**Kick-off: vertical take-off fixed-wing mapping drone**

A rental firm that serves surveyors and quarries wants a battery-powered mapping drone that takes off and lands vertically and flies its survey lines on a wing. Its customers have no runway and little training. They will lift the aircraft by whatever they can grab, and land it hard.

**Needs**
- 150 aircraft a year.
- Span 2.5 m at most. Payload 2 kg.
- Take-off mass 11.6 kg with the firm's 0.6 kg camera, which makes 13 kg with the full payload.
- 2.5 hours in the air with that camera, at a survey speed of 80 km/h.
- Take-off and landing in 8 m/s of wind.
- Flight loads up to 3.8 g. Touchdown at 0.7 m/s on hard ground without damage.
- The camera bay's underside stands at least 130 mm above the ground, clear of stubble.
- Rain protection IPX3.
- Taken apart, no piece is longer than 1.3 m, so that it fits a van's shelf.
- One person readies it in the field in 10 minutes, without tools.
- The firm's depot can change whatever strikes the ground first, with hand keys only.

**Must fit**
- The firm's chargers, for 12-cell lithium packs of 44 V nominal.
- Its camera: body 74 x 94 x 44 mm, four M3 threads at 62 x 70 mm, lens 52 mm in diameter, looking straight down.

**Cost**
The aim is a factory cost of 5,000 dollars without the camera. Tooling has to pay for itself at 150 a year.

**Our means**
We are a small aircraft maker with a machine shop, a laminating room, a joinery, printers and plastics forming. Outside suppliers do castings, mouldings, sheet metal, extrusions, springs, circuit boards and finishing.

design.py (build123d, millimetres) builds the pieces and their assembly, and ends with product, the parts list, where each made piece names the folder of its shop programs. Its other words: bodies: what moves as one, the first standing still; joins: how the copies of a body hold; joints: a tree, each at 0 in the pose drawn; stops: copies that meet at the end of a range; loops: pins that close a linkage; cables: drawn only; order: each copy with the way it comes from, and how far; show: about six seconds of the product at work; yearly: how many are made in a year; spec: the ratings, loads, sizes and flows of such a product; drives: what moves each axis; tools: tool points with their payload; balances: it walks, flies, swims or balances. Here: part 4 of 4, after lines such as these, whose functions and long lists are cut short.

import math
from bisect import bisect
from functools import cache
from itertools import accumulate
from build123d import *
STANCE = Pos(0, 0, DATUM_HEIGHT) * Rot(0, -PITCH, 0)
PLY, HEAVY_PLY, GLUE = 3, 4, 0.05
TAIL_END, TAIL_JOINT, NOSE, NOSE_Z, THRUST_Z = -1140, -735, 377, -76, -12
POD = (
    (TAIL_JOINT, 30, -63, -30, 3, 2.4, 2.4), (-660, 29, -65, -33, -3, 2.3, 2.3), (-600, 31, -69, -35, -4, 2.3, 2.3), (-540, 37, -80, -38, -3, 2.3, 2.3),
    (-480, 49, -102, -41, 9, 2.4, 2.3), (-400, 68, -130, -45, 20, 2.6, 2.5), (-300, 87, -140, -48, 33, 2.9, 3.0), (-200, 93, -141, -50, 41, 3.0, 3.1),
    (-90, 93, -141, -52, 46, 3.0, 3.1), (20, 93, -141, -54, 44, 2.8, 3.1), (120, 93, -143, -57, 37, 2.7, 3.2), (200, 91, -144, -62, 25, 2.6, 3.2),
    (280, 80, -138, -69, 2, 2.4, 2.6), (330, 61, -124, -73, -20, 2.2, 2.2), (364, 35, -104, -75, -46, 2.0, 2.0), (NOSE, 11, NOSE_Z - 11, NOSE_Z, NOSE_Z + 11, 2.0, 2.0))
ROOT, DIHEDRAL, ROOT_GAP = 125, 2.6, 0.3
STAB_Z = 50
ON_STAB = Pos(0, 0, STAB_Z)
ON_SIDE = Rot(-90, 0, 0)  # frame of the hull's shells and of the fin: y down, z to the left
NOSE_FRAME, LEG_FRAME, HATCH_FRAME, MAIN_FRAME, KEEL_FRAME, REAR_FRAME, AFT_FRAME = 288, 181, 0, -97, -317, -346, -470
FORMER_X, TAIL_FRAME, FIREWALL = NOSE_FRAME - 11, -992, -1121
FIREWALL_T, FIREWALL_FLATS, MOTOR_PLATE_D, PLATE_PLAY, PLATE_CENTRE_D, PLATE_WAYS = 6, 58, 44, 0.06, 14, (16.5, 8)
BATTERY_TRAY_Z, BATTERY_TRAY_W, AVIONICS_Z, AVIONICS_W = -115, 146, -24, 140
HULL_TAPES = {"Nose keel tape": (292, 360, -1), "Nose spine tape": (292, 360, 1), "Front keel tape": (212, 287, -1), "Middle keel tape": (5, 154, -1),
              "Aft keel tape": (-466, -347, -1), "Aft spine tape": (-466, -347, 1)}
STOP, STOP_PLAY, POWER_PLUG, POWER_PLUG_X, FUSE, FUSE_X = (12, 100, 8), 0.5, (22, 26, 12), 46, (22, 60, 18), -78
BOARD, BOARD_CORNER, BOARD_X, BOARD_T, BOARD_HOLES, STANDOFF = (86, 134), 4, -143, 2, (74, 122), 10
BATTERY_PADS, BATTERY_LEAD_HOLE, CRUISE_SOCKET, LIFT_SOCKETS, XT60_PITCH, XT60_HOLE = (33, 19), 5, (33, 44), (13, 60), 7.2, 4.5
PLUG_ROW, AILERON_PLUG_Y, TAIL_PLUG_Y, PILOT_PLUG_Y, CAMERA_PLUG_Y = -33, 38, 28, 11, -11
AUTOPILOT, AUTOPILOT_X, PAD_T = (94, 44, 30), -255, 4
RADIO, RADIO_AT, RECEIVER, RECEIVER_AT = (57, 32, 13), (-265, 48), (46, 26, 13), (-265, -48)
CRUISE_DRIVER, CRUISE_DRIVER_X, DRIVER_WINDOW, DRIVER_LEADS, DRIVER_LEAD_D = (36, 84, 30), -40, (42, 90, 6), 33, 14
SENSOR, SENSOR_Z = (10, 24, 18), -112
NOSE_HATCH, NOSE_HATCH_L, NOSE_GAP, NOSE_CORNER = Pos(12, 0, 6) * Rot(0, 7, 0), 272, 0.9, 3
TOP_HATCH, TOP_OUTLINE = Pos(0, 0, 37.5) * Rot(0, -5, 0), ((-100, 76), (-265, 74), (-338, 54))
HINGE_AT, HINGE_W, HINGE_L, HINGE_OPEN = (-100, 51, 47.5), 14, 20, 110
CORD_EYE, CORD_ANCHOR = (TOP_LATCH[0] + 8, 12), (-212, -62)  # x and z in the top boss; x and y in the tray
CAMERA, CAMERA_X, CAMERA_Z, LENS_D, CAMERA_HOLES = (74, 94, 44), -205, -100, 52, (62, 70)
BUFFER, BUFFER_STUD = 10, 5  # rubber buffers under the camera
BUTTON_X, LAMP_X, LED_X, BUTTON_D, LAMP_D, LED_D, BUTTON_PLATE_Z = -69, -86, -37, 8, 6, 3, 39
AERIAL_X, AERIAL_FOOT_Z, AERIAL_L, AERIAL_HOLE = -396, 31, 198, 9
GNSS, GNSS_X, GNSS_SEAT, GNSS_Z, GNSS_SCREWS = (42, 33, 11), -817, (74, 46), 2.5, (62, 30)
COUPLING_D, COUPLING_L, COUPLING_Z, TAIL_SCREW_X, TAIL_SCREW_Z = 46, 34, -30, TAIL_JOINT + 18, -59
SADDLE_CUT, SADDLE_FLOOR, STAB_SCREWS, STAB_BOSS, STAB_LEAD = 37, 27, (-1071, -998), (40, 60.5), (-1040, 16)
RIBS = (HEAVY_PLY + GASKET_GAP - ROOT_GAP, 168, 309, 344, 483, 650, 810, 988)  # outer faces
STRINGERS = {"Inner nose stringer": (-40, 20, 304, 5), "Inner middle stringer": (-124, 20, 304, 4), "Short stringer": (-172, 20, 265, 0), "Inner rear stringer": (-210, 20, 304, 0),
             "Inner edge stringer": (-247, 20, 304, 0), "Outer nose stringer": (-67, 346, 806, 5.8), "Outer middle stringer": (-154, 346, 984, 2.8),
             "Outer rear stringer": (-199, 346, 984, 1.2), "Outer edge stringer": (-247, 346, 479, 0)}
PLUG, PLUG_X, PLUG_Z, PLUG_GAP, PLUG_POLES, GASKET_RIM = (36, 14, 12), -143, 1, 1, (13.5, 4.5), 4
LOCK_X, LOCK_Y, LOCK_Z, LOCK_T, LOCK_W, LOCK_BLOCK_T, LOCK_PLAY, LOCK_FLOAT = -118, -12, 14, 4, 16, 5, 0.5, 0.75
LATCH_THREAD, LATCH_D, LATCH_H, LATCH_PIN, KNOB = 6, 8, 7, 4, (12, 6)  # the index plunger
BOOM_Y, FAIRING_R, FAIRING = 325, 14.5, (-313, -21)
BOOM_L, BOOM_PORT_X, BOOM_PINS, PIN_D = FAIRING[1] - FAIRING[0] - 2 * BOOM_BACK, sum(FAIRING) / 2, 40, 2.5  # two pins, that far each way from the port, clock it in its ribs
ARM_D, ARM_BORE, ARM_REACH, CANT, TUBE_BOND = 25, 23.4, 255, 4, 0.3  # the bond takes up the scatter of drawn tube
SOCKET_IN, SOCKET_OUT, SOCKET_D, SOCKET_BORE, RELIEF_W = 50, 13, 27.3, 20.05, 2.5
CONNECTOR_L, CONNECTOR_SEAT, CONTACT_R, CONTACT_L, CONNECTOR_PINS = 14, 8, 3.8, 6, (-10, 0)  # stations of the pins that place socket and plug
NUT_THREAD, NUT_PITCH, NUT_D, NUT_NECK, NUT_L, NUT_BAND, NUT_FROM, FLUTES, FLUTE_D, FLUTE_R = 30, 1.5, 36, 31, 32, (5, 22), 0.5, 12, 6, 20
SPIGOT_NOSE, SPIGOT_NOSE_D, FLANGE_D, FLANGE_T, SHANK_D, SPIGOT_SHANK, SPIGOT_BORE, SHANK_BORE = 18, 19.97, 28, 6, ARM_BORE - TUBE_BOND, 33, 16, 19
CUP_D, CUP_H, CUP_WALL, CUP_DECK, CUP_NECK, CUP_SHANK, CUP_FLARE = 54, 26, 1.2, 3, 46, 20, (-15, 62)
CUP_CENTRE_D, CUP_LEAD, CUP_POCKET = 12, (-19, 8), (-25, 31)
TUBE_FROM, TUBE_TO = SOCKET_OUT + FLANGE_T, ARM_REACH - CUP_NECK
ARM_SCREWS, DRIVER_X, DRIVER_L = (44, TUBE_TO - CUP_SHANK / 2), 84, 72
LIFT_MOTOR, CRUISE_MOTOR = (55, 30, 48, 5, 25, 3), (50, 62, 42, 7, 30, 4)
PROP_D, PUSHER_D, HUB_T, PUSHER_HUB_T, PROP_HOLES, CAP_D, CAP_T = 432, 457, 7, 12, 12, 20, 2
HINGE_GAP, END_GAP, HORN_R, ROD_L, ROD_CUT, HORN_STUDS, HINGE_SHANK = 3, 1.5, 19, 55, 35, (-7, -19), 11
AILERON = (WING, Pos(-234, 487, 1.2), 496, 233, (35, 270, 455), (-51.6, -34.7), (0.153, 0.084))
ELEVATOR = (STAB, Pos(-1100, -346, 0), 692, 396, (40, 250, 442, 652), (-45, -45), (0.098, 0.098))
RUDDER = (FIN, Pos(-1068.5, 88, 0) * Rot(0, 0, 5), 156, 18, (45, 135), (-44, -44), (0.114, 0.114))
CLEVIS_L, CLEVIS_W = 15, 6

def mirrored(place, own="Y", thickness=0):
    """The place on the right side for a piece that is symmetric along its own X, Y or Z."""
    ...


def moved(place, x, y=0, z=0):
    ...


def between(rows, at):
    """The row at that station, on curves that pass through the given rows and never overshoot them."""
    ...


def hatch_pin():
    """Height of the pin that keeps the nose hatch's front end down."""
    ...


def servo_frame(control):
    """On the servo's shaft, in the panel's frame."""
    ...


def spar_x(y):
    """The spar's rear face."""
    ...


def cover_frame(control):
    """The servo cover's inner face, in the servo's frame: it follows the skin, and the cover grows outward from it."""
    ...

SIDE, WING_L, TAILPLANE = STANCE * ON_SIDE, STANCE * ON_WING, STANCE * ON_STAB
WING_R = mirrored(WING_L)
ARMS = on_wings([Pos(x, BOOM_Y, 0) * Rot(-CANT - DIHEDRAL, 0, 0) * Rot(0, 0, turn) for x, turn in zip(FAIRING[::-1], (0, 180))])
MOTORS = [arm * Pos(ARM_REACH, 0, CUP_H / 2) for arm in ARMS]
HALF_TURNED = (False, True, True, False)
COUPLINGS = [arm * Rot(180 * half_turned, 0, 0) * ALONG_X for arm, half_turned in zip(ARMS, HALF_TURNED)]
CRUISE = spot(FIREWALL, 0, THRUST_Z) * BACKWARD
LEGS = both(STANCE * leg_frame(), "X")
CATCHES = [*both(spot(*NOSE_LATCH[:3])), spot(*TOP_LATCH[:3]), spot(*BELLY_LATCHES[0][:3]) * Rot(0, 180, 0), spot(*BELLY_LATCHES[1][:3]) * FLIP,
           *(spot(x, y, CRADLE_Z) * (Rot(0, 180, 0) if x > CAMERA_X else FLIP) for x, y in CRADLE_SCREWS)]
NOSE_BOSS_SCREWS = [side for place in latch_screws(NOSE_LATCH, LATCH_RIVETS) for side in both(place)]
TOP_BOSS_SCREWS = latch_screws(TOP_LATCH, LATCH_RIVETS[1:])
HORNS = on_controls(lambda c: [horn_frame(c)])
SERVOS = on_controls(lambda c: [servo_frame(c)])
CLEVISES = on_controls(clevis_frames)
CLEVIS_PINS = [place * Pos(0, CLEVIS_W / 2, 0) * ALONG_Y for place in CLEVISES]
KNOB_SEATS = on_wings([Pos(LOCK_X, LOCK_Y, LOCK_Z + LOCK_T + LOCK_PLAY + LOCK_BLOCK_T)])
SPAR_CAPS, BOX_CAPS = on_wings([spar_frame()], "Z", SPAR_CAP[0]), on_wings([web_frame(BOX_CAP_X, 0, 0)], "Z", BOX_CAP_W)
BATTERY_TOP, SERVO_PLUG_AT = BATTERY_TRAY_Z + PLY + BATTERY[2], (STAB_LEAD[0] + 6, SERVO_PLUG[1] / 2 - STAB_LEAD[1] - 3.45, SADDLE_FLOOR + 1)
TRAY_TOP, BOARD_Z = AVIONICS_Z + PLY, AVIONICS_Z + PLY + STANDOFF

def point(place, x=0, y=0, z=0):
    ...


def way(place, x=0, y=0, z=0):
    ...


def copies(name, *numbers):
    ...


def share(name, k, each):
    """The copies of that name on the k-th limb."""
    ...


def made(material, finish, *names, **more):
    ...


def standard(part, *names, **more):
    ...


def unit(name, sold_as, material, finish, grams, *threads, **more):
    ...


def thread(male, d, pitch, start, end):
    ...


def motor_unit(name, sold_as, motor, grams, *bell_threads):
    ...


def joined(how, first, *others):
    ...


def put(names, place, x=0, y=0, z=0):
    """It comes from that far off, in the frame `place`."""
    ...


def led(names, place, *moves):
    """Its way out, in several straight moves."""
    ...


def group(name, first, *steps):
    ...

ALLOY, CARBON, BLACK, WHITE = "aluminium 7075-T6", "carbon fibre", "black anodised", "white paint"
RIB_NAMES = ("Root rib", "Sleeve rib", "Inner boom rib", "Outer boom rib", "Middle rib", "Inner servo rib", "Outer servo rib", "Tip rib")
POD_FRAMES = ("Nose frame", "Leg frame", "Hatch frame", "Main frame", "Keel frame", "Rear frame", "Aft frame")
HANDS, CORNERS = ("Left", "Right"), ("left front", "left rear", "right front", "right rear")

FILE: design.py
PROPELLERS = ("Clockwise propeller-1", "Counterclockwise propeller-1", "Counterclockwise propeller-2", "Clockwise propeller-2")
# Surface, its web, its servo's frame, the skin round the servo, its hinges, its throw
SURFACES = (("Left aileron", "Aileron web-1", "Left servo frame-1", "Left lower skin-1", (1, 2, 3), 20), ("Right aileron", "Aileron web-2", "Right servo frame-1", "Right lower skin-1", (4, 5, 6), 20),
            ("Elevator", "Elevator web-1", "Elevator servo frame-1", "Tailplane lower skin-1", (7, 8, 9, 10), 20), ("Rudder", "Rudder web-1", "Rudder servo frame-1", "Tail right-1", (11, 12), 25))
SERVO_NAME, HINGE_NAME = "thin wing servo 10 mm, steel gears, 7.4 V, 0.7 N m, 2 A at stall", "pinned hinge point 2.5 x 22, nylon"
PLUNGER_NAME, TAPE_NAME = "mini index plunger M6, sprung pin 4, stroke 4.5", "glass seam tape, 20 wide, bonded with epoxy"
EDGE_TAPES = {"Left inner tape": 2.5, "Right inner tape": 2.5, "Left outer tape": 5.5, "Right outer tape": 5.5, "Tailplane tape": 5.5, "Fin tape": 1.5}  # grams

pieces = {
    **made("ASA", WHITE, "Pod left", "Pod right", "Tail left", "Tail right", "Nose hatch", "Top hatch", "Belly hatch", "Left upper skin", "Left lower skin", "Right upper skin", "Right lower skin",
           "Tailplane upper skin", "Tailplane lower skin"),
    **made("plywood", "birch", *POD_FRAMES, "Battery tray", "Avionics tray", "Battery stop", "Hatch former", "Pod rib", "Keelson", "Sleeve hanger", "Camera cradle", "Tail frame", "Spar", "Box web",
           *RIB_NAMES, "Boom saddle", "Aileron web", "Elevator web", "Rudder web", "Inner tailplane rib", "Outer tailplane rib", "Main joiner stop", "Rear joiner stop"),
    **made("cedar", WHITE, "Left aileron", "Right aileron", "Elevator", "Rudder"),
    **made("foam", "white foam", *STRINGERS), **made("phenolic laminate", "brown plastic", "Firewall"),
    **made(ALLOY, "aluminium", "Motor plate", "Boom", "Leg yoke", "Propeller cap", "Pitot bush", "Lock plate", "Lock anchor", "Lock block"),
    **made(ALLOY, "black paint", "Arm tube", "Leg"), **made(ALLOY, BLACK, "Motor cup", "Arm spigot"),
    **made(ALLOY, BLACK, "Arm socket", threads=[thread(True, NUT_THREAD, NUT_PITCH, (0, 0, RELIEF_W), (0, 0, SOCKET_OUT))]),
    **made(ALLOY, BLACK, "Ring nut", threads=[thread(False, NUT_THREAD, NUT_PITCH, (0, 0, NUT_FROM), (0, 0, TUBE_FROM - 3.15))]),
    **made(ALLOY, "grey anodised", "Lock bar"),
    **made("ASA", "white plastic", "Catch", "Leg pad", "Window ring", "Tail socket", "Tail spigot", "Tailplane saddle", "Tailplane block", "Skid block", "Satellite seat", "Satellite bezel", "Servo cover", "Button plate"),
    **made("resin", "white plastic", "Left nose boss", "Right nose boss", "Top boss", "Front belly boss", "Rear belly boss", "Left hinge fork", "Right hinge fork", "Left hinge leaf", "Right hinge leaf",
           "Aerial foot", "Left servo frame", "Right servo frame", "Elevator servo frame", "Rudder servo frame"),
    **made("ASA", "grey plastic", "Outlet cowl"),
    **made("ASA", "black plastic", "Left foot", "Right foot", "Tail skid"),
    **made("foam", "black foam", "Autopilot pad", "Outlet filter", "Root gasket", "Tail gasket"),
    **made("FR4", "green", "Power board"),
    # Machine screws without a locking nut are bought with a nylon patch, which their standard names don't say
    **standard("ISO7380 M3x5", "Board screw", "Arm screw"), **standard("ISO7380 M3x8", "Standoff screw", "Camera screw", "Cradle screw", "Motor screw", "Skid screw"), **standard("ISO7380 M3x12", "Propeller screw", "Firewall screw"),
    **standard("ISO7380 M3x20", "Lock bar screw"), **standard("ISO7380 M4x20", "Yoke screw"), **standard("ISO7380 M4x16", "Leg screw"), **standard("ISO10511 M4", "Leg nut", "Yoke nut"),
    **standard("ISO4762 M4x12", "Cruise motor screw"), **standard("ISO4762 M2x10", "Clevis screw"), **standard("ISO10511 M2", "Clevis nut"), **standard("ISO4032 M2", "Pushrod nut"),
    **standard("ROD M2x35", "Pushrod"), **standard("ORING 25x1.5", "Nut ring"), **standard("ISO7089 M8", "Pusher washer"), **standard("ISO7040 M8", "Pusher nut"),
    **standard("ISO7045 M2x5", "Servo screw"), **standard("TAPPING 2.2x6.5", "Nose boss screw", "Top boss screw"), **standard("TAPPING 2.2x9.5", "Seat screw", "Cover screw"),
    **standard("INSERT M2x3", "Servo insert"), **standard("INSERT M3x4", "Catch insert", "Skid insert"), **standard("INSERT M4x6", "Tail insert", "Saddle insert"),
    **standard("ISO2338 2x12", "Key pin"), **standard("ISO2338 2x6", "Connector pin"), **standard("ISO2338 2.5x20", "Socket pin"), **standard("ISO2338 2.5x40", "Boom pin"),
    **standard("ISO2338 2x14", "Hinge pin"), **standard("ISO2338 3x14", "Hatch pin"),
    **unit("Standoff", "brass spacer M3 x 10, tapped through", "brass C360", "brass", 1.6, thread(False, 3, 0.5, (0, 0, 0), (0, 0, STANDOFF))),
    **unit("Root latch", PLUNGER_NAME, "stainless steel 303", "steel", 2.5, thread(True, LATCH_THREAD, 1, (0, 0, 0), (0, 0, -LOCK_BLOCK_T))),
    **unit("Root knob", PLUNGER_NAME, "stainless steel 303", "steel", 5),
    **unit("Tail knob", "knurled thumb screw M4 x 12, DIN 464, with nylon patch", "stainless steel 303", "steel", 9, thread(True, 4, 0.7, (0, 0, 0), (0, 0, -12))),
    **unit("Tailplane knob", "knurled thumb screw M4 x 25, DIN 464, with nylon patch", "stainless steel 303", "steel", 10, thread(True, 4, 0.7, (0, 0, 0), (0, 0, -25))),
    **unit("Hatch screw", "small wing screw M3 x 20, with nylon patch", "stainless steel 304", "steel", 2.5, thread(True, 3, 0.5, (0, 0, 0), (0, 0, -20))),
    **unit("Top hatch screw", "small wing screw M3 x 30, with nylon patch", "stainless steel 304", "steel", 3, thread(True, 3, 0.5, (0, 0, 0), (0, 0, -30))),
    **unit("Main joiner", "ground carbon joiner 20 x 16 x 580, h8", CARBON, "black plastic", 102), **unit("Rear joiner", "ground carbon joiner 10 x 8 x 580, h8", CARBON, "black plastic", 25),
    **unit("Main pod sleeve", "carbon joiner sleeve 22 x 20.1 x 244", CARBON, "black plastic", 24), **unit("Rear pod sleeve", "carbon joiner sleeve 12 x 10.1 x 244", CARBON, "black plastic", 13),
    **unit("Main wing sleeve", "carbon joiner sleeve 22 x 20.1 x 168", CARBON, "black plastic", 16),
    **unit("Rear wing sleeve", "flat oval carbon joiner sleeve 14 x 12 x 168, inside 12.1 by 10.1", CARBON, "black plastic", 10),
    **{name: piece for side in ("Upper", "Lower") for part, sold_as, grams in (("spar", "12 x 1 x 1000", 18.6), ("box", "30 x 1 x 159", 7.4))
       for name, piece in unit(f"{side} {part} cap", f"pultruded carbon strip {sold_as}", CARBON, "black plastic", grams).items()},
    **{name: piece for tape, grams in {**dict.fromkeys(HULL_TAPES, 1), **EDGE_TAPES}.items() for name, piece in unit(tape, TAPE_NAME, "fabric", "white fabric", grams).items()},
    **unit("Pod liner", "braided carbon sleeve, bonded with epoxy", "fabric", "black fabric", 25), **unit("Tail liner", "braided carbon sleeve, bonded with epoxy", "fabric", "black fabric", 14),
    **unit("Tailplane spar", "carbon tube 8 x 6 x 520", CARBON, "black plastic", 18),
    **motor_unit("Lift motor", "brushless outrunner motor 4816, 230 KV, 50 V, 35 A", LIFT_MOTOR, (32, 125, 62, 23),
                 *(thread(False, 3, 0.5, (side * PROP_HOLES / 2, 0, LIFT_MOTOR[1]), (side * PROP_HOLES / 2, 0, LIFT_MOTOR[1] - 5)) for side in (1, -1))),
    **motor_unit("Cruise motor", "brushless outrunner motor 4246, 160 KV, 50 V, 42 A", CRUISE_MOTOR, (40, 225, 95, 42), thread(True, 8, 1.25, (0, 0, CRUISE_MOTOR[1] + 10), (0, 0, CRUISE_MOTOR[1] + 25))),
    **unit("Clockwise propeller", "carbon propeller 17 x 5.8 inch, clockwise", CARBON, "#5c5e66 plastic", 30),
    **unit("Counterclockwise propeller", "carbon propeller 17 x 5.8 inch, counterclockwise", CARBON, "#5c5e66 plastic", 30),
    **unit("Pusher propeller", "carbon pusher propeller 18 x 12 inch", CARBON, "black plastic", 62),
    **unit("Lift driver", "brushless speed controller for 25 mm arms, 12S, 40 A, 60 A peak", ALLOY, "black paint", 48),
    **unit("Cruise driver", "brushless speed controller with heat sink, sealed, 12S, 60 A", ALLOY, "black paint", 105),
    **unit("Driver tie", "heat-stabilised cable tie, 4.6 wide", "PA6", "black plastic", 1, flexible=True),
    **unit("Servo case", SERVO_NAME, ALLOY, "red paint", 26), **unit("Servo arm", SERVO_NAME, ALLOY, "black paint", 2),
    **unit("Hinge fork", HINGE_NAME, "PA6", "white plastic", 0.1), **unit("Hinge tongue", HINGE_NAME, "PA6", "white plastic", 0.1),
    **unit("Horn", "control horn 19 mm with two glue studs", "PA6-GF30", "black plastic", 0.6),
    **unit("Clevis", "aluminium clevis M2", ALLOY, "aluminium", 0.8, thread(False, 2, 0.4, (9, 0, 0), (CLEVIS_L, 0, 0)), thread(False, 2, 0.4, (0, -1, 0), (0, -CLEVIS_W / 2, 0))),
    **unit("Harness socket", "floating hybrid socket, 4 x 60 A and 12 signal contacts", "PA6", "black plastic", 13),
    **unit("Harness plug", "floating hybrid plug, 4 x 60 A and 12 signal contacts", "PA6", "black plastic", 14),
    **unit("Boom connector", "round polarised socket 16 mm, 2 x 40 A and 2 signal contacts", "PA6", "yellow plastic", 6), **unit("Arm connector", "round polarised plug 16 mm, 2 x 40 A and 2 signal contacts", "PA6", "yellow plastic", 6),
    **unit("Battery", "lithium-ion battery pack 12S, 44 V, 30 Ah, with protection, thermistor and 200 A anti-spark socket", "ABS", "blue plastic", 5100),
    **unit("Battery plug", "anti-spark plug, 2 x 8 mm, 200 A", "PA6", "black plastic", 22), **unit("Fuse", "bolt-down fuse 200 A, 58 V, in an in-line holder with lid", "PA6", "black plastic", 28),
    **unit("Elevator plug", "servo plug and socket, 3 pins, with latch", "PA6", "black plastic", 1),
    **unit("Nose seal", "foam edge seal 1.4 x 3, self-adhesive, 750 long", "foam", "dark grey foam", 1), **unit("Top seal", "lip seal for gaps of 0.5 to 2, self-adhesive, 740 long", "rubber EPDM", "dark grey rubber", 3),
    **unit("Boom grommet", "rubber sleeve grommet for a 12 mm hole, bore 8, grip 4.4", "rubber", "black rubber", 0.7),
    **unit("Battery strap", "hook and loop strap 20 x 500", "fabric", "black fabric", 8, flexible=True),
    **unit("Autopilot", "autopilot with inertial sensors and barometer, 5 V, 3 W", "ABS", "orange plastic", 75),
    **unit("Data radio", "telemetry radio 900 MHz, 5 V, 1 W", ALLOY, "aluminium", 30), **unit("Control receiver", "radio control receiver 2.4 GHz, 5 V, 0.5 W", "ABS", "black plastic", 14),
    **unit("Satellite receiver", "satellite receiver with compass, 5 V, 0.5 W", "ABS", "black plastic", 24),
    **unit("Airspeed sensor", "differential pressure sensor, 5 V", "ABS", "black plastic", 5), **unit("Pitot tube", "pitot-static tube 6 x 98", ALLOY, "#b9a898 paint", 5),
    **unit("Aerial socket", "SMA bulkhead socket, 1/4-36", "brass C360", "brass", 5, thread(True, 6.35, 0.706, (0, 0, 16), (0, 0, 23))),
    **unit("Aerial", "whip aerial 900 MHz, SMA", "TPE", "black plastic", 22, thread(False, 6.35, 0.706, (0, 0, 0), (0, 0, 7))),
    **unit("Arming button", "sealed arming button 8 mm, 5 V", "ABS", "black plastic", 2), **unit("Buzzer", "sealed buzzer 6 mm, 5 V", "ABS", "black plastic", 1),
    **unit("Status lamp", "panel LED 3 mm with resistor, 5 V", "ABS", "black plastic", 0.3),
    **unit("Camera", "mapping camera 42 MP with 35 mm lens, 7.4 V, 5 W", ALLOY, "black paint", 600, *(thread(False, 3, 0.5, (p.position.X, p.position.Y, 0), (p.position.X, p.position.Y, 6)) for p in GridLocations(*CAMERA_HOLES, 2, 2))),
    **unit("Camera buffer", "rubber buffer 10 x 10, M3 stud and M3 socket", "rubber", "black rubber", 2, thread(True, 3, 0.5, (0, 0, BUFFER), (0, 0, BUFFER + BUFFER_STUD)), thread(False, 3, 0.5, (0, 0, 0), (0, 0, 5))),
    **unit("Camera window", "glass disc 58 x 1.5", "glass", "clear", 10),
}
bodies = {"frame": [], "pusher": ["Cruise motor magnet ring-1", "Cruise motor bell-1", "Pusher propeller-1", "Pusher washer-1", "Pusher nut-1"],
          "top hatch": ["Top hatch-1", "Top seal-1", "Top boss-1", *copies("Top boss screw", 1, 2), "Left hinge leaf-1", "Right hinge leaf-1"], "hatch screw": ["Top hatch screw-1"]}
joints = [{"name": "pusher", "type": "hinge", "on": "frame", "moves": "pusher", "at": point(CRUISE), "axis": way(STANCE, x=1)},
          {"name": "top hatch", "type": "hinge", "on": "frame", "moves": "top hatch", "at": point(STANCE, *HINGE_AT), "axis": [0, 1, 0], "range": [0, HINGE_OPEN], "after": {"hatch screw": 3600}, "holds_by": "hand"},
          {"name": "hatch screw", "type": "screw", "on": "frame", "moves": "hatch screw", "at": point(CATCHES[2]), "axis": way(STANCE, z=1), "pitch": 0.5, "range": [0, 3600], "comes_out": True}]
# At 160 KV, full throttle from a hover turns the pusher at 6,400 rpm on 44 V and 7,000 on a full pack, which takes 2.4 N m and 40 A
drives = [{"joint": "pusher", "by": ["Cruise motor stator-1", "Cruise motor magnet ring-1"], "rated": 1, "peak": 2.4, "speed": 42000}]
loops = []

PODS, TAILS, STAB_SKINS = ("Pod left-1", "Pod right-1"), ("Tail left-1", "Tail right-1"), ("Tailplane lower skin-1", "Tailplane upper skin-1")
joins = [
    *joined("glue", *PODS), *joined("glue", *TAILS), *joined("glue", *STAB_SKINS),
    *(j for name in (*POD_FRAMES, *HULL_TAPES, "Pod liner", "Leg pad", "Nose seal", "Tail socket", "Pitot bush", "Aerial foot", "Outlet cowl", "Button plate") for j in joined("glue", f"{name}-1", *PODS)),
    *joined("glue", "Button plate-1", "Arming button-1", "Buzzer-1", "Status lamp-1"),  # bedded in sealant
    *joined("glue", "Battery tray-1", "Nose frame-1", "Leg frame-1", "Hatch frame-1", "Main frame-1", *copies("Battery stop", 1, 2)), *joined("glue", "Leg frame-1", "Leg pad-1"),
    *(j for k in (1, 2) for j in joined("glue", f"Keelson-{k}", "Leg pad-1", "Leg frame-1", "Hatch frame-1", "Nose frame-1", "Battery tray-1", PODS[k - 1])),
    *joined("glue", "Leg pad-1", *copies("Yoke nut", 1, 2, 3, 4)), *(j for k in (1, 2) for j in joined("glue", f"Sleeve hanger-{k}", "Main frame-1", "Main pod sleeve-1")),
    *joined("glue", "Avionics tray-1", "Main frame-1", "Rear frame-1"),
    # These sit on foam tape, and are peeled off to be changed
    *joined("glue", "Avionics tray-1", "Autopilot pad-1", "Data radio-1", "Control receiver-1"), *joined("glue", "Autopilot pad-1", "Autopilot-1"), *joined("glue", "Battery tray-1", "Fuse-1"),
    *joined("glue", "Nose frame-1", "Airspeed sensor-1"), *joined("glue", "Tailplane saddle-1", "Elevator plug-1"),
    *joined("glue", "Hatch frame-1", "Catch-1", "Catch-2"), *joined("glue", "Rear frame-1", "Catch-3"), *joined("glue", "Main frame-1", *copies("Catch", 4, 6, 7)),
    *joined("glue", "Keel frame-1", *copies("Catch", 5, 8, 9)),
    # Knurled inserts, melted in
    *([f"Catch insert-{k}", f"Catch-{k}", "press"] for k in range(1, len(CATCHES) + 1)), *joined("press", "Tail spigot-1", "Tail insert-1"), *joined("press", "Skid block-1", *copies("Skid insert", 1, 2)), *joined("press", "Tailplane saddle-1", *copies("Saddle insert", 1, 2)),
    *joined("press", "Battery-1", "Battery plug-1"),  # sprung contacts, pulled by hand
    *joined("glue", "Pitot bush-1", "Pitot tube-1"), *joined("glue", "Aerial foot-1", "Aerial socket-1"), *joined("glue", "Outlet cowl-1", "Outlet filter-1"),
    *joined("glue", "Hatch former-1", "Nose hatch-1", "Hatch pin-1"), *joined("glue", "Top hatch-1", "Left hinge leaf-1", "Right hinge leaf-1"),
    *joined("glue", "Nose hatch-1", "Left nose boss-1", "Right nose boss-1"), *joined("glue", "Top hatch-1", "Top boss-1", "Top seal-1"),
    *joined("glue", "Belly hatch-1", "Front belly boss-1", "Rear belly boss-1", "Window ring-1"), *joined("glue", "Window ring-1", "Camera window-1"),
    *(j for k in (1, 2) for j in joined("tie", f"Driver tie-{k}", "Cruise driver-1", "Battery tray-1")),
    *(j for k in (1, 2) for j in joined("tie", f"Battery strap-{k}", "Battery-1", "Battery tray-1")),  # closed by hook and loop
    *joined("glue", "Tail socket-1", "Harness socket-3", "Pod liner-1"), *joined("glue", "Tail spigot-1", "Harness plug-3", "Tail gasket-1"),
    *(j for name in ("Tail spigot", "Tail liner", "Fin tape", "Tail frame", "Firewall", "Tailplane saddle", "Rudder web", "Skid block", "Satellite seat") for j in joined("glue", f"{name}-1", *TAILS)),
    *(j for name in ("Tailplane block-1", "Elevator web-1", "Tailplane tape-1") for j in joined("glue", name, *STAB_SKINS)), *joined("glue", "Tailplane block-1", "Tailplane spar-1"),
    *(j for name in ("Inner tailplane rib", "Outer tailplane rib") for k in (1, 2) for j in joined("glue", f"{name}-{k}", "Tailplane spar-1", *STAB_SKINS)),
]


def linkage_steps(k):
    """Servo, hinges, surface and pushrod of the k-th control."""
    name, *_, hinges, _ = SURFACES[k - 1]
    place, ends = HORNS[k - 1], (2 * k - 1, 2 * k)
    cover = place * cover_frame((AILERON, AILERON, ELEVATOR, RUDDER)[k - 1]) if k != 2 else mirrored(HORNS[0] * cover_frame(AILERON))
    return [put(share("Servo insert", k, 2), place, z=-20), put([f"Servo case-{k}", f"Servo arm-{k}"], place, z=-30), put(share("Servo screw", k, 2), place, z=-20), put(f"Servo cover-{k}", place, z=-30), put(share("Cover screw", k, 4), cover, z=15),
            *(put([f"Hinge fork-{n}", f"Hinge tongue-{n}"], place, x=-70) for n in hinges), put(f"{name}-1", place, x=-70), put(f"Horn-{k}", place, z=-20),
            group(f"pushrod {k}", f"Pushrod-{k}", *(put(f"{part}-{n}", CLEVISES[n - 1], x=-20) for n in ends for part in ("Pushrod nut", "Clevis"))), put(f"@pushrod {k}", place, z=-20),
            *(put(f"{part}-{n}", CLEVIS_PINS[n - 1], z=z) for n in ends for part, z in (("Clevis screw", 20), ("Clevis nut", -10)))]


def wing_steps(k):
    """The skeleton is built aside on its spar, and laid in the lower skin."""
    hand, place, out = HANDS[k - 1], (WING_L, WING_R)[k - 1], (1, -1)[k - 1]
    saddles, webs, corners = share("Boom saddle", k, 2), share("Box web", k, 2), (2 * k - 1, 2 * k)
    boom = group(f"boom {k}", f"Boom-{k}", put(saddles[0], place, x=60), put(saddles[1], place, x=-100), put(f"Boom grommet-{k}", place, y=-25 * out),
                 *(step for n in corners for step in (put(f"Arm socket-{n}", COUPLINGS[n - 1], z=45), put(f"Socket pin-{n}", COUPLINGS[n - 1], y=-25),
                                                      put(f"Boom connector-{n}", COUPLINGS[n - 1], z=40), put(f"Connector pin-{2 * n - 1}", COUPLINGS[n - 1], y=-15))))
    box = group(f"sleeve box {k}", f"Main wing sleeve-{k}", put(f"Sleeve rib-{k}", STANCE, y=20 * out), put(webs[0], place, x=20), put(webs[1], place, x=-20),
                put(f"Upper box cap-{k}", place, z=20), put(f"Lower box cap-{k}", place, z=-20), put(f"Root rib-{k}", STANCE, y=-20 * out), put(f"Rear wing sleeve-{k}", STANCE, y=-180 * out),
                put([f"Main joiner stop-{k}", f"Rear joiner stop-{k}"], STANCE, y=20 * out), put(f"Harness plug-{k}", place, y=-30 * out), put(f"Lock anchor-{k}", place, z=30),
                led(f"Lock plate-{k}", place, (0, 28 * out, 0), (0, 0, 30)))
    skeleton = group(f"skeleton {k}", f"Spar-{k}", put([f"{name}-{k}" for name in RIB_NAMES[2:]], place, z=-40), boom, put(f"@boom {k}", place, z=-40), put(share("Boom pin", k, 2), place, y=-45 * out),
                     box, put(f"@sleeve box {k}", SPAR_CAPS[k - 1], x=-40), put(f"Upper spar cap-{k}", place, z=30), put(f"Lower spar cap-{k}", place, z=-30),
                     put([f"{name}-{k}" for name in STRINGERS], place, z=45))
    return group(f"{hand.lower()} wing", f"{hand} lower skin-1", put([f"{hand} inner tape-1", f"{hand} outer tape-1", f"Aileron web-{k}", f"{hand} servo frame-1"], place, z=30),
                 skeleton, put(f"@skeleton {k}", place, z=60), put(f"{hand} upper skin-1", place, z=60),
                 put(f"Root gasket-{k}", place, y=-30 * out), put(f"Lock bar-{k}", place, z=25), put(share("Lock bar screw", k, 3), place, z=25), *linkage_steps(k))


def arm_steps(k):
    arm = ARMS[k - 1]
    motor = [f"Lift motor {part}-{k}" for part in ("base", "stator", "magnet ring", "bell")] + share("Lift motor bearing", k, 2)
    spigot = group(f"spigot {k}", f"Arm spigot-{k}", put(f"Key pin-{k}", arm, x=-25), put(f"Arm connector-{k}", arm, x=-25), put(f"Connector pin-{2 * k}", COUPLINGS[k - 1], y=-15))
    return [group(f"arm {k}", f"Arm tube-{k}", put(f"Lift driver-{k}", arm, x=140), group(f"nut {k}", f"Ring nut-{k}", put(f"Nut ring-{k}", arm, x=-35)), put(f"@nut {k}", arm, x=-40),
                  spigot, put(f"@spigot {k}", arm, x=-60),
                  put(f"Motor cup-{k}", arm, x=40), put(share("Arm screw", k, 2), arm, z=15), put(motor, arm, z=30), put(share("Motor screw", k, 4), arm, z=-40)),
            put(f"@arm {k}", arm, x=50), put(PROPELLERS[k - 1], arm, z=30), put(f"Propeller cap-{k}", arm, z=20), put(share("Propeller screw", k, 2), arm, z=20)]


for k, corner in enumerate(CORNERS, 1):
    name = f"{corner} rotor"
    bodies[name] = [f"Lift motor magnet ring-{k}", f"Lift motor bell-{k}", PROPELLERS[k - 1], f"Propeller cap-{k}", *share("Propeller screw", k, 2)]
    joints.append({"name": name, "type": "hinge", "on": "frame", "moves": name, "at": point(MOTORS[k - 1]), "axis": way(MOTORS[k - 1], z=1)})
    drives.append({"joint": name, "by": [f"Lift motor stator-{k}", f"Lift motor magnet ring-{k}"], "rated": 0.8, "peak": 1.4, "speed": 52800})
    joins += [*joined("glue", f"Arm tube-{k}", f"Arm spigot-{k}", f"Motor cup-{k}", f"Lift driver-{k}"), *joined("glue", f"Arm spigot-{k}", f"Arm connector-{k}", f"Key pin-{k}", f"Connector pin-{2 * k}"),
              *joined("glue", f"Boom-{(k + 1) // 2}", f"Arm socket-{k}", f"Boom saddle-{k}", f"Boom pin-{k}"),
              *joined("glue", f"Arm socket-{k}", f"Socket pin-{k}", f"Boom connector-{k}", f"Connector pin-{2 * k - 1}")]
for k, (surface, web, frame, skin, hinges, throw) in enumerate(SURFACES, 1):
    name, axis = surface.lower(), way(HORNS[k - 1], y=1)
    bodies |= {f"{name} servo": [f"Servo arm-{k}"], f"{name} rod": [f"Pushrod-{k}", *(copy for part in ("Clevis", "Pushrod nut", "Clevis screw", "Clevis nut") for copy in share(part, k, 2))], name: [f"{surface}-1", f"Horn-{k}", *copies("Hinge tongue", *hinges)]}
    joints += [{"name": f"{name} servo", "type": "hinge", "on": "frame", "moves": f"{name} servo", "at": point(SERVOS[k - 1]), "axis": axis, "range": [-throw, throw]},
               {"name": f"{name} rod", "type": "hinge", "on": f"{name} servo", "moves": f"{name} rod", "at": point(SERVOS[k - 1], z=-HORN_R), "axis": axis},
               {"name": name, "type": "hinge", "on": "frame", "moves": name, "at": point(HORNS[k - 1]), "axis": axis, "range": [-throw, throw]}]
    loops.append({"between": [f"{name} rod", name], "at": point(HORNS[k - 1], z=-HORN_R), "axis": axis})
    drives.append({"joint": f"{name} servo", "by": [f"Servo case-{k}", f"Servo arm-{k}"], "rated": 0.35, "peak": 0.7, "speed": 500})
    joins += [*joined("glue", web, *copies("Hinge fork", *hinges)), *joined("glue", f"{surface}-1", f"Horn-{k}", *copies("Hinge tongue", *hinges)), *joined("glue", frame, skin, *share("Servo insert", k, 2))]

for k, hand in enumerate(HANDS, 1):
    skins = (f"{hand} lower skin-1", f"{hand} upper skin-1")
    webs, caps = share("Box web", k, 2), [(f"{side} spar cap-{k}", f"{side} box cap-{k}") for side in ("Lower", "Upper")]
    joins += [*joined("glue", *skins), *(j for name in (*RIB_NAMES, *STRINGERS, "Aileron web") for j in joined("glue", f"{name}-{k}", *skins)),
              *(j for name in ("inner", "outer") for j in joined("glue", f"{hand} {name} tape-1", *skins)), *joined("glue", f"Spar-{k}", f"Boom-{k}", *(f"{name}-{k}" for name in RIB_NAMES[1:])),
              *(j for (cap, box_cap), skin in zip(caps, skins) for j in (*joined("glue", cap, f"Spar-{k}", box_cap, skin), *joined("glue", box_cap, *webs))),
              *(j for web in webs for j in joined("glue", web, f"Main wing sleeve-{k}", f"Root rib-{k}", f"Sleeve rib-{k}")),
              *(j for name in RIB_NAMES[:2] for j in joined("glue", f"{name}-{k}", f"Main wing sleeve-{k}", f"Rear wing sleeve-{k}")), *joined("glue", f"Root rib-{k}", f"Harness plug-{k}", f"Lock anchor-{k}", f"Root gasket-{k}"),
              *(j for name in RIB_NAMES[2:4] for j in joined("glue", f"{name}-{k}", *share("Boom saddle", k, 2))), *(j for name in share("Arm socket", k, 2) for j in joined("glue", name, *skins)),
              *([f"{name} wing sleeve-{k}", f"{name} joiner stop-{k}", "glue"] for name in ("Main", "Rear")),
              *joined("glue", f"Pod rib-{k}", PODS[k - 1], "Main frame-1", "Main pod sleeve-1", "Rear pod sleeve-1", f"Lock block-{k}", f"Harness socket-{k}"),
              *joined("glue", f"Root latch-{k}", PODS[k - 1]), *joined("glue", f"{hand} hinge fork-1", PODS[k - 1], f"Hinge pin-{k}"), *joined("glue", f"Leg-{k}", f"{hand} foot-1")]

order = [
    {"put": ["Battery tray-1"]}, put("Leg frame-1", STANCE, z=-30), put(copies("Keelson", 1, 2), STANCE, z=-40), put("Hatch frame-1", STANCE, x=-120), put("Main frame-1", STANCE, x=-30),
    put("Nose frame-1", STANCE, x=30), put(copies("Sleeve hanger", 1, 2), STANCE, x=20),
    group("leg pad", "Leg pad-1", put(copies("Yoke nut", 1, 2, 3, 4), STANCE, z=20)), put("@leg pad", STANCE, z=-30), put([*copies("Battery stop", 1, 2), "Fuse-1"], STANCE, z=30),
    group("avionics", "Avionics tray-1", put(copies("Standoff", 1, 2, 3, 4), STANCE, z=20), put(copies("Standoff screw", 1, 2, 3, 4), STANCE, z=-20), put("Power board-1", STANCE, z=20),
          put(copies("Board screw", 1, 2, 3, 4), STANCE, z=20), put(["Autopilot pad-1", "Data radio-1", "Control receiver-1"], STANCE, z=20), put("Autopilot-1", STANCE, z=20)),
    put("@avionics", STANCE, x=-260), put("Rear frame-1", STANCE, x=-30), put("Airspeed sensor-1", STANCE, x=20),
    put("Pod rib-1", WING_L, y=30), put("Pod rib-2", WING_R, y=-30), put(["Main pod sleeve-1", "Rear pod sleeve-1"], STANCE, y=260),
    put("Harness socket-1", WING_L, y=30), put("Harness socket-2", WING_R, y=-30), put(copies("Catch", 1, 2, 3), STANCE, z=50), put(copies("Catch", 4, 6, 7), STANCE, z=-50),
    put(copies("Catch insert", 1, 2, 3), STANCE, z=50), put(copies("Catch insert", 4, 6, 7), STANCE, z=-30),
    group("left pod shell", "Pod left-1", put([f"{name}-1" for name in HULL_TAPES], STANCE, y=-30)), put("@left pod shell", STANCE, y=160),
    group("keel", "Keel frame-1", put(copies("Catch", 5, 8, 9), STANCE, x=20), put(copies("Catch insert", 5, 8, 9), STANCE, z=-20)), put("@keel", STANCE, y=-160),
    group("tail socket", "Tail socket-1", put("Harness socket-3", STANCE, x=20), put("Pod liner-1", STANCE, x=30)), put("@tail socket", STANCE, y=-140),
    put(["Aft frame-1", "Button plate-1"], STANCE, y=-140), put("Pod right-1", STANCE, y=-160),
    put("Pitot bush-1", STANCE, x=30), put("Pitot tube-1", STANCE, x=50), put(["Aerial foot-1", "Arming button-1", "Buzzer-1", "Status lamp-1", "Outlet cowl-1"], STANCE, z=60), put("Aerial socket-1", STANCE, z=40),
    put("Outlet filter-1", STANCE, x=-40), led("Lock block-1", STANCE, (0, -60, 0), (0, 0, 50)), led("Lock block-2", STANCE, (0, 60, 0), (0, 0, 50)), put("Nose seal-1", STANCE * NOSE_HATCH, z=50),
    put("Cruise driver-1", STANCE, z=-50), {"put": copies("Driver tie", 1, 2), "in_place": "tied"}, put("Leg yoke-1", STANCE, z=-30), put(copies("Yoke screw", 1, 2, 3, 4), STANCE, z=-20),
    *(step for k, place in enumerate(LEGS, 1) for step in (
        put(f"Leg-{k}", place, z=-20), put(share("Leg screw", k, 2), place, z=20), put(share("Leg nut", k, 2), place, z=-15), put(f"{HANDS[k - 1]} foot-1", place, y=30))),
    group("tail", "Tail left-1",
          group("tail spigot", "Tail spigot-1", put("Tail insert-1", STANCE, z=-20), put("Harness plug-3", STANCE, x=30), put("Tail gasket-1", STANCE, x=60)),
          put("@tail spigot", STANCE, y=-70), put(["Tail liner-1", "Fin tape-1", "Tail frame-1", "Firewall-1", "Rudder web-1"], STANCE, y=-70),
          group("saddle", "Tailplane saddle-1", put([*copies("Saddle insert", 1, 2), "Elevator plug-1"], STANCE, z=30)), put("@saddle", STANCE, y=-70),
          group("skid block", "Skid block-1", put(copies("Skid insert", 1, 2), STANCE, z=-20)), put("@skid block", STANCE, y=-70),
          group("right tail shell", "Tail right-1", put("Rudder servo frame-1", STANCE, y=40)), put("@right tail shell", STANCE, y=-70),
          group("cruise drive", "Motor plate-1", put([f"Cruise motor {part}-1" for part in ("base", "stator", "magnet ring", "bell")] + copies("Cruise motor bearing", 1, 2), STANCE, x=-30),
                put(copies("Cruise motor screw", 1, 2, 3, 4), STANCE, x=20)),
          put("@cruise drive", STANCE, x=-50), put("Firewall screw-1", STANCE, y=25), put("Firewall screw-2", STANCE, y=-25),
          put("Satellite seat-1", STANCE, z=30), put("Satellite receiver-1", STANCE, z=25), put("Satellite bezel-1", STANCE, z=10),
          put(copies("Seat screw", 1, 2, 3, 4), STANCE, z=25), put("Tail skid-1", STANCE, z=-20), put(copies("Skid screw", 1, 2), STANCE, z=-20), *linkage_steps(4)),
    put("@tail", STANCE, x=-60), put("Tail knob-1", STANCE, z=-30),
    group("tailplane", "Tailplane lower skin-1", put("Tailplane tape-1", STANCE, z=30),
          group("tailplane spar", "Tailplane spar-1", put("Tailplane block-1", STANCE, y=280), *(put(f"{name} tailplane rib-{k}", STANCE, y=(3 - 2 * k) * 130) for name in ("Inner", "Outer") for k in (1, 2))),
          put("@tailplane spar", STANCE, z=40), put(["Elevator web-1", "Elevator servo frame-1"], STANCE, z=30), put("Tailplane upper skin-1", STANCE, z=40), *linkage_steps(3)),
    put("@tailplane", STANCE, z=50), put(copies("Tailplane knob", 1, 2), STANCE, z=40),
    put(["Main joiner-1", "Rear joiner-1"], STANCE, y=430), wing_steps(1), put("@left wing", STANCE, y=190), wing_steps(2), put("@right wing", STANCE, y=-190),
    *(put([f"Root latch-{k}", f"Root knob-{k}"], place, z=30) for k, place in enumerate(KNOB_SEATS, 1)),
    *(step for k in range(1, 5) for step in arm_steps(k)),
    put("Pusher propeller-1", STANCE, x=-40), put("Pusher washer-1", STANCE, x=-25), put("Pusher nut-1", STANCE, x=-25), put("Aerial-1", STANCE, z=20),
    group("camera", "Camera-1", put(copies("Camera buffer", 1, 2, 3, 4), STANCE, z=-20), put("Camera cradle-1", STANCE, z=-40), put(copies("Camera screw", 1, 2, 3, 4), STANCE, z=-20)),
    put("@camera", STANCE, z=-100), put(copies("Cradle screw", 1, 2, 3, 4), STANCE, z=-40),
    group("camera hatch", "Belly hatch-1", put(["Front belly boss-1", "Rear belly boss-1", "Window ring-1"], STANCE, z=30), put("Camera window-1", STANCE, z=20)),
    put("@camera hatch", STANCE, z=-50), put(copies("Hatch screw", 3, 4), STANCE, z=-30),
    group("top hatch", "Top hatch-1", put("Top seal-1", STANCE * TOP_HATCH, z=30), put("Top boss-1", STANCE, z=-40), *(put(f"Top boss screw-{k}", place, z=15) for k, place in enumerate(TOP_BOSS_SCREWS, 1)), put(["Left hinge leaf-1", "Right hinge leaf-1"], STANCE, z=20)),
    put("@top hatch", STANCE * TOP_HATCH, z=60), put(["Left hinge fork-1", "Right hinge fork-1"], STANCE, x=25, z=6), put("Hinge pin-1", STANCE, y=25), put("Hinge pin-2", STANCE, y=-25), put("Top hatch screw-1", STANCE, z=40),
    led("Battery-1", STANCE, (0, 0, STOP[2] + 1), (37, 0, 0), (0, 0, 170)), {"put": copies("Battery strap", 1, 2), "in_place": "tied"},
    led("Battery plug-1", STANCE, (-13, 0, 0), (0, 0, 15), (20, 0, 0), (0, 0, 80)),
    group("nose hatch", "Nose hatch-1", put(["Left nose boss-1", "Right nose boss-1", "Hatch former-1"], STANCE, z=-50), *(put(f"Nose boss screw-{k}", place, z=15) for k, place in enumerate(NOSE_BOSS_SCREWS, 1)), put("Hatch pin-1", STANCE, x=25)),
    {**led("@nose hatch", STANCE, (-7, 0, 0.8), (0, 0, 80)), "turn": {"at": point(STANCE, NOSE_FRAME, 0, hatch_pin() + 4), "axis": [0, 1, 0], "angle": 4}}, put(copies("Hatch screw", 1, 2), STANCE, z=30),
]


def cable(d, colour, place, *stops, first=None, last=None):
    """A lead through points of the frame `place`; it leaves along `first` and arrives along `last`."""
    spots = [Vector(p) for p in stops]
    legs = [(b - a).normalized() for a, b in zip(spots, spots[1:])]
    ways = [Vector(first or legs[0]), *(a + b for a, b in zip(legs, legs[1:])), Vector(last or legs[-1])]
    return {"d": d, "finish": f"{colour} rubber", "through": [["frame", point(place, *p), way(place, *w)] for p, w in zip(spots, ways)]}


def servo_lead(place, *stops, turns_at=0, **ends):
    """Three cores, which lie side by side along y up to that stop, and along x from there."""
    return [cable(1.1, colour, place, *(Vector(p) + Vector(k >= turns_at, k < turns_at) * 1.15 * s for k, p in enumerate(stops)), **ends) for colour, s in (("brown", -1), ("red", 0), ("orange", 1))]


def mirrored_cable(lead):
    return {**lead, "through": [[body, [p[0], -p[1], p[2]], [w[0], -w[1], w[2]]] for body, p, w in lead["through"]]}


AFT, AHEAD, UP, DOWN, OUT = (-1, 0, 0), (1, 0, 0), (0, 0, 1), (0, 0, -1), (0, 1, 0)
POLES = (("red", 1), ("black", -1))
BOARD_TOP, PILOT_FRONT, PILOT_BACK, PILOT_Z = BOARD_Z + BOARD_T, AUTOPILOT_X + AUTOPILOT[0] / 2, AUTOPILOT_X - AUTOPILOT[0] / 2, TRAY_TOP + PAD_T + 7
ROOT_IN, TAIL_IN, TAIL_OUT = ROOT - PLUG_GAP - PLUG[1], TAIL_JOINT + COUPLING_L + 0.3 + PLUG_GAP + PLUG[1], TAIL_JOINT + COUPLING_L + 0.3 - PLUG[1]
PLUG_BACK, PLUG_TOP, FUSE_Z = POWER_PLUG_X - POWER_PLUG[0], BATTERY_TOP + POWER_PLUG[2] / 2, BATTERY_TRAY_Z + PLY + FUSE[2] / 2
ROW_X, PADS_X, CRUISE_X = BOARD_X + PLUG_ROW, BOARD_X + BATTERY_PADS[0], BOARD_X + CRUISE_SOCKET[0]


def boom_leads(k):
    """From the root plug to the k-th coupling: over and under the boom's pins, with plus on the key's side."""
    end, up = (1, -1)[k % 2], 1 if HALF_TURNED[k] else -1
    tip = FAIRING[end > 0] - end * (SPIGOT_NOSE - SOCKET_OUT + PLUG_GAP + CONNECTOR_L)
    leads = [cable(d, colour, WING_L, (PLUG_X + end * dx, PLUG[1], PLUG_Z + dz), (-150 + 0.5 * end * dx, RIBS[1], 3 + dz), (-154 + 0.4 * end * dx, 262, 1 + dz), (BOOM_PORT_X + end * spread, 303, z),
                   (BOOM_PORT_X + end * spread, BOOM_Y - 9, z), (BOOM_PORT_X + end * (spread + 2.5), BOOM_Y - 0.5, z), (BOOM_PORT_X + 17 * end, BOOM_Y + 3.5, 2 * z), (BOOM_PORT_X + end * BOOM_PINS, BOOM_Y + y, side * CONTACT_R), (tip, BOOM_Y + y, side * CONTACT_R),
                   first=OUT, last=(end, 0, 0))
             for d, colour, dx, dz, spread, y, z, side in ((2.8, "red", PLUG_POLES[0], 0, 1.5, 0, 1.5 * up, up), (2.8, "black", PLUG_POLES[1], 0, 1.5, 0, -1.5 * up, -up), (1.4, "white", 7.5, -3.8, 3.1, 3, 0, 1))]
    return leads if k < 2 else [mirrored_cable(lead) for lead in leads]


# Supply: 44 V (50.4 full) from the 30 Ah pack and its 200 A anti-spark plug, on 8 AWG, through a 200 A fuse and the board's shunt.
#   50 A in hover, about 110 A in transition, and 182 A for seconds with all five drives at their peak. Each branch has a fuse on the board, so a short in one leaves the others alive.
#   44 V, 35 A peak to each lift driver: 40 A fuse, XT60 plug, 14 AWG through root plug, boom and arm plug; three phases to its motor.
#   44 V, 42 A peak to the cruise driver: 50 A fuse, XT60 plug, 12 AWG; three phases, twisted in one sleeve, along the keel and through the tail plug to the cruise motor.
#   5 V, 5 A converter for the autopilot, which feeds radio, receiver, satellite receiver, airspeed sensor, arming button, buzzer and lamp, each on a lead of its own.
#   7.4 V, 5 A converter for left aileron and rudder, and another for right aileron and elevator: each servo (2 A peak) has a 2.5 A fuse and a plug of its own, on 22 AWG.
#   7.4 V, 5 A converter for the camera, which the autopilot triggers. Servo and driver signals pass the root and tail plugs.
# The motors have no brakes or encoders. The arming button cuts the signals of all drives, and the battery plug their supply.
# The board comes out with the battery's leads, which unbolt at the fuse; all its other leads unplug.
left_side = [
    *(cable(2.8, colour, STANCE, (x, LIFT_SOCKETS[1], BOARD_TOP), (x, LIFT_SOCKETS[1] + 11, 22), (x, 90, 8), (PLUG_X + end * dx, ROOT_IN, 0.4), first=UP, last=OUT)
      for end in (1, -1) for (colour, s), dx in zip(POLES, PLUG_POLES) for x in [BOARD_X + end * (LIFT_SOCKETS[0] + s * XT60_PITCH / 2)]),
    cable(3, "grey", STANCE, (PILOT_FRONT - 6, AUTOPILOT[1] / 2, PILOT_Z), (-200, 55, -7), (-183, 76, -5), (PLUG_X - 9, 96, -3.4), (PLUG_X - 7.5, ROOT_IN, -3.4), first=OUT, last=OUT),
    *(cable(1.3, colour, STANCE, (ROW_X, AILERON_PLUG_Y + 1.25 * s, BOARD_TOP), (ROW_X + 4 + s, AILERON_PLUG_Y + 10, 10), (-170 + s, 80, 8), (PLUG_X - 9 + 1.5 * s, ROOT_IN, 4.2), first=UP, last=OUT) for colour, s in POLES),
    *(cable(1.3, colour, STANCE, (ROW_X, TAIL_PLUG_Y + 1.25 * s, BOARD_TOP), (ROW_X - 8, TAIL_PLUG_Y + s, 1.5), (-215, 27 + s, -6), (-300, 27 + s, -6), (REAR_FRAME, 26 + s, -11), (AFT_FRAME, 14 + s, -26),
            (-560, 10 + s, -28), (TAIL_IN, 9 + 1.5 * s, COUPLING_Z - 3.8), first=UP, last=AFT) for colour, s in POLES),
    *servo_lead(WING_L, (PLUG_X - 9, PLUG[1], PLUG_Z + 3.8), (-150, RIBS[1], 11), (-156, 262, 11), (-170, RIBS[2] - 2, 11), (-172, BOOM_Y, 11.5), (-174, RIBS[3], 10.5), (-178, RIBS[4], 4), (-187, RIBS[5], 2.5),
                moved(servo_frame(AILERON), -16, -16), moved(servo_frame(AILERON), -16, 4), first=OUT, last=OUT),
]
cables = [
    *left_side, *map(mirrored_cable, left_side), *(lead for k in range(4) for lead in boom_leads(k)),
    *(cable(d, colour, place, (x, y, SOCKET_OUT - SPIGOT_NOSE + CONNECTOR_L), (x, y, DRIVER_X)) for place in COUPLINGS for d, colour, x, y in ((2.8, "red", CONTACT_R, 0), (2.8, "black", -CONTACT_R, 0), (1.4, "white", 0, 4.6))),
    *(cable(2.2, colour, arm, (DRIVER_X + DRIVER_L, 2.3 * s, 0), (ARM_REACH + CUP_LEAD[0] - 9, 2.3 * s, -1), (ARM_REACH + CUP_LEAD[0], 2.3 * s, 8), (ARM_REACH + CUP_LEAD[0], 2.3 * s, CUP_H / 2 + LIFT_MOTOR[3] + 2.5), last=UP)
      for arm in ARMS for colour, s in (("red", 1), ("yellow", 0), ("black", -1))),
    cable(6.5, "red", STANCE, (PLUG_BACK, -6.5, PLUG_TOP), (HATCH_FRAME, -10, PLUG_TOP), (-32, -34, -26), (FUSE_X + 14, -56, -56), (FUSE_X, -56, -86), (FUSE_X, -FUSE[1] / 2, FUSE_Z), first=AFT, last=OUT),
    cable(6.5, "red", STANCE, (FUSE_X, FUSE[1] / 2, FUSE_Z), (FUSE_X + 2, 54, -84), (FUSE_X + 2, 38, -58), (MAIN_FRAME + 2, 21, -47), *((PADS_X, BATTERY_PADS[1], z) for z in (-26, BOARD_Z)), first=OUT, last=UP),
    cable(6.5, "black", STANCE, (PLUG_BACK, 6.5, PLUG_TOP), (HATCH_FRAME, 6.5, PLUG_TOP), (-45, -4, -34), (-72, -15, -48), (MAIN_FRAME + 2, -BATTERY_PADS[1], -46),
          *((PADS_X, -BATTERY_PADS[1], z) for z in (-26, BOARD_Z)), first=AFT, last=UP),
    *(cable(4, colour, STANCE, (CRUISE_X + s * XT60_PITCH / 2, CRUISE_SOCKET[1], BOARD_TOP), (CRUISE_X - 3 + 2.2 * s, 60, 26), (CRUISE_X - 4 + 2.2 * s, 78, 4), (CRUISE_X - 4 + 2.2 * s, 78, -28), (CRUISE_X, 62, -50 + 2.2 * s),
            (MAIN_FRAME + 2, 53, -54 + 2.2 * s), (-62, 52, -58 + 2.2 * s), (CRUISE_DRIVER_X + 2.2 * s, DRIVER_LEADS + 3, -88), (CRUISE_DRIVER_X + 2.2 * s, DRIVER_LEADS, BATTERY_TRAY_Z), first=UP, last=DOWN) for colour, s in POLES),
    # The twisted phases pass 47 under the compass. Their slack, for drawing the cruise motor out of the tail, lies behind it
    cable(7.5, "black", STANCE, (CRUISE_DRIVER_X, -DRIVER_LEADS, BATTERY_TRAY_Z), (CRUISE_DRIVER_X - 8, -32, -86), (-72, -32, -73), (MAIN_FRAME, -38, -72), (-160, -61, -66), (-250, -61, -64), (REAR_FRAME, -20, -62),
          (AFT_FRAME, 0, -56), (-560, 0, -48), (-640, 0, -36), (TAIL_IN, 0, COUPLING_Z), first=UP, last=AFT),
    cable(7.5, "black", STANCE, (TAIL_OUT, 0, COUPLING_Z), (-752, 0, -37), (-800, 0, -55), (-840, 0, -56), (-880, 0, -55), (-925, 16, -26), (-958, -4, -46), (TAIL_FRAME, 6, -26), (-1040, 14, -36),
          *((x, 0, THRUST_Z - PLATE_WAYS[0]) for x in (-1095, FIREWALL)), first=AFT, last=AFT),
    cable(3, "grey", STANCE, (ROW_X, PILOT_PLUG_Y, BOARD_TOP), (ROW_X - 9, PILOT_PLUG_Y, 0.5), (PILOT_FRONT, PILOT_PLUG_Y, PILOT_Z), first=UP, last=AFT),
    # Supply and trigger of the camera, each with a loop that lets its cradle down
    *(cable(d, "grey", STANCE, start, bend, (-195, y, -22), (-172, y, -44), (-130, y, -66), (-134, y, -96), (-150, y, -92), (CAMERA_X + CAMERA[0] / 2, y, -76), first=first, last=AFT)
      for d, y, start, bend, first in ((3, CAMERA_PLUG_Y, (ROW_X, CAMERA_PLUG_Y, BOARD_TOP), (ROW_X - 9, CAMERA_PLUG_Y, 0.5), UP), (2, -18, (PILOT_FRONT, -17, PILOT_Z), (-199, -18, -13), AHEAD))),
    cable(2.4, "white", STANCE, (PILOT_FRONT, 3, PILOT_Z), (-198, 6, -14), (-194, 12, -26), (-160, 26, -50), (MAIN_FRAME, 30, -72), (-60, 28, -80), (CRUISE_DRIVER_X, DRIVER_LEADS - 4.5, BATTERY_TRAY_Z), first=AHEAD, last=DOWN),
    cable(4, "grey", STANCE, (PILOT_BACK, 14, PILOT_Z), (REAR_FRAME, 16, -11), (AFT_FRAME, 10, -20), (-560, 6, -23), (TAIL_IN, 6.5, COUPLING_Z + 3), first=AFT, last=AFT),
    cable(2.4, "grey", STANCE, (TAIL_OUT, 6.5, COUPLING_Z + 3), (-790, 3, -25), (GNSS_X, 0, GNSS_Z - GNSS[2]), first=AFT, last=UP),
    *servo_lead(STANCE, (TAIL_OUT, -6.5, COUPLING_Z - 3), (TAIL_FRAME, -4, -36), (-1026, 0, -62), moved(ON_SIDE * servo_frame(RUDDER), -16, -15), moved(ON_SIDE * servo_frame(RUDDER), -16, 4), turns_at=5, first=AFT),
    *servo_lead(STANCE, (TAIL_OUT, -6.5, COUPLING_Z + 3), (TAIL_FRAME, -5, -4), (-1014, -11, 8), Vector(SERVO_PLUG_AT) + (8, 0, 0), turns_at=3, first=AFT, last=UP),
    *servo_lead(STANCE, Vector(SERVO_PLUG_AT) - (8, 0, 0), (-1044, -12, -6), (-1044, 0, -18), (STAB_LEAD[0], 12, -6), (STAB_LEAD[0], 14, 22), (*STAB_LEAD, 40), (STAB_LEAD[0] - 8, 20, STAB_Z - 1),
          moved(ON_STAB * servo_frame(ELEVATOR), -16, -15), moved(ON_STAB * servo_frame(ELEVATOR), -16, 4), first=DOWN, last=OUT),
    cable(2.5, "brown", STANCE, (RADIO_AT[0] - RADIO[0] / 2, RADIO_AT[1], -14), (REAR_FRAME, 38, -11), (AERIAL_X + 12, 8, -5), (AERIAL_X, 0, AERIAL_FOOT_Z - 16), first=AFT, last=UP),
    *(cable(2, "grey", STANCE, (x + size[0] / 2, y, -14), (-222, 0.8 * y, -13), (-219, math.copysign(AUTOPILOT[1] / 2, y), PILOT_Z), first=AHEAD, last=(0, -y, 0)) for (x, y), size in ((RADIO_AT, RADIO), (RECEIVER_AT, RECEIVER))),
    *(cable(1.6, "grey", STANCE, (AUTOPILOT_X + 27, y, 8), (-185, y, 20), (MAIN_FRAME - 6, y, 25), (x - 8, y / 2, 25.5), (x, 0, between(POD, x)[4] - 11.9), first=AHEAD, last=UP) for x, y in ((BUTTON_X, 3), (LAMP_X, 0), (LED_X, -3))),
    cable(2, "grey", STANCE, (PILOT_FRONT, 17, PILOT_Z), (-195, 30, -22), (-170, 45, -46), (MAIN_FRAME, 56, -66), (-52, 69.5, -66), (HATCH_FRAME, 69.5, -66), (195, 69.5, -66), (245, 68, -66), (NOSE_FRAME - 6, 38, -72),
          (NOSE_FRAME + 6, 16, -82), (NOSE_FRAME + PLY + SENSOR[0] / 2, 8, SENSOR_Z + SENSOR[2]), first=AHEAD, last=DOWN),
    *(cable(3, "clear", STANCE, (NOSE - 30, 1.5 * s, NOSE_Z), (324, 4 * s, -90), (NOSE_FRAME + PLY + SENSOR[0], 5 * s, SENSOR_Z + SENSOR[2] / 2), first=AFT, last=AFT) for s in (1, -1)),
]
# A cord comes taut as the top hatch meets its stop, and takes a hand's push off the hinges
cord = cable(1.5, "white", STANCE, (CORD_EYE[0], -9, CORD_EYE[1]), (-296, -40, 6), (-250, -56, 6), (-199, -48, 15), (-203, -30, 19), (-262, -30, 15), (-270, -48, 0), (-226, -62, -2), (*CORD_ANCHOR, AVIONICS_Z), first=(0, -1, 0), last=DOWN)
cord["through"][0][0] = "top hatch"
cables.append({**cord, "finish": "white fabric"})

SPIN = {f"{corner} rotor": turn for corner, turn in zip(CORNERS, (-1, 1, 1, -1))}
product = {
    "name": "Mapping aircraft", "yearly": 150, "balances": True,
    "pieces": pieces, "bodies": bodies, "joins": joins, "joints": joints, "loops": loops, "drives": drives, "cables": cables, "order": order,
    "stops": [{"joint": "top hatch", "at": HINGE_OPEN, "between": ["Left hinge leaf-1", "Left hinge fork-1"]}],
    "tools": [{"on": "Camera cradle-1", "at": point(STANCE, CAMERA_X, 0, CAMERA_Z), "payload_kg": 2}],
    "show": [{"move": {"left aileron servo": 20, "right aileron servo": -20, "elevator servo": 20, "rudder servo": 25}, "seconds": 0.7},
             {"move": {"left aileron servo": -20, "right aileron servo": 20, "elevator servo": -20, "rudder servo": -25}, "seconds": 0.9},
             {"move": {**{name: 1440 * turn for name, turn in SPIN.items()}, "left aileron servo": 0, "right aileron servo": 0, "elevator servo": 0, "rudder servo": 0}, "seconds": 1.8, "steady": True},
             {"move": {**{name: 2520 * turn for name, turn in SPIN.items()}, "pusher": 1080, "elevator servo": 10}, "seconds": 1.4, "steady": True},
             {"move": {"pusher": 2520, "left aileron servo": 12, "right aileron servo": -12, "elevator servo": 0}, "seconds": 1.4, "steady": True}],
    # Loads: a rotor's peak thrust, the pusher's, and the lift outboard of a boom at 3.8 g
    "spec": {"grams": 11600, "size": [None, 2500, None], "volts": 44, "ip": 3,
             "loads": [{"on": "Motor cup-1", "newtons": 60, "way": way(MOTORS[0], z=1)}, {"on": "Firewall-1", "newtons": 75, "way": way(STANCE, x=1)},
                       {"on": "Inner servo rib-1", "newtons": 133, "way": way(WING_L, z=1), "at": point(WING_L, spar_x(RIBS[5]) + PLY / 2, RIBS[5] - PLY / 2)}]},
}
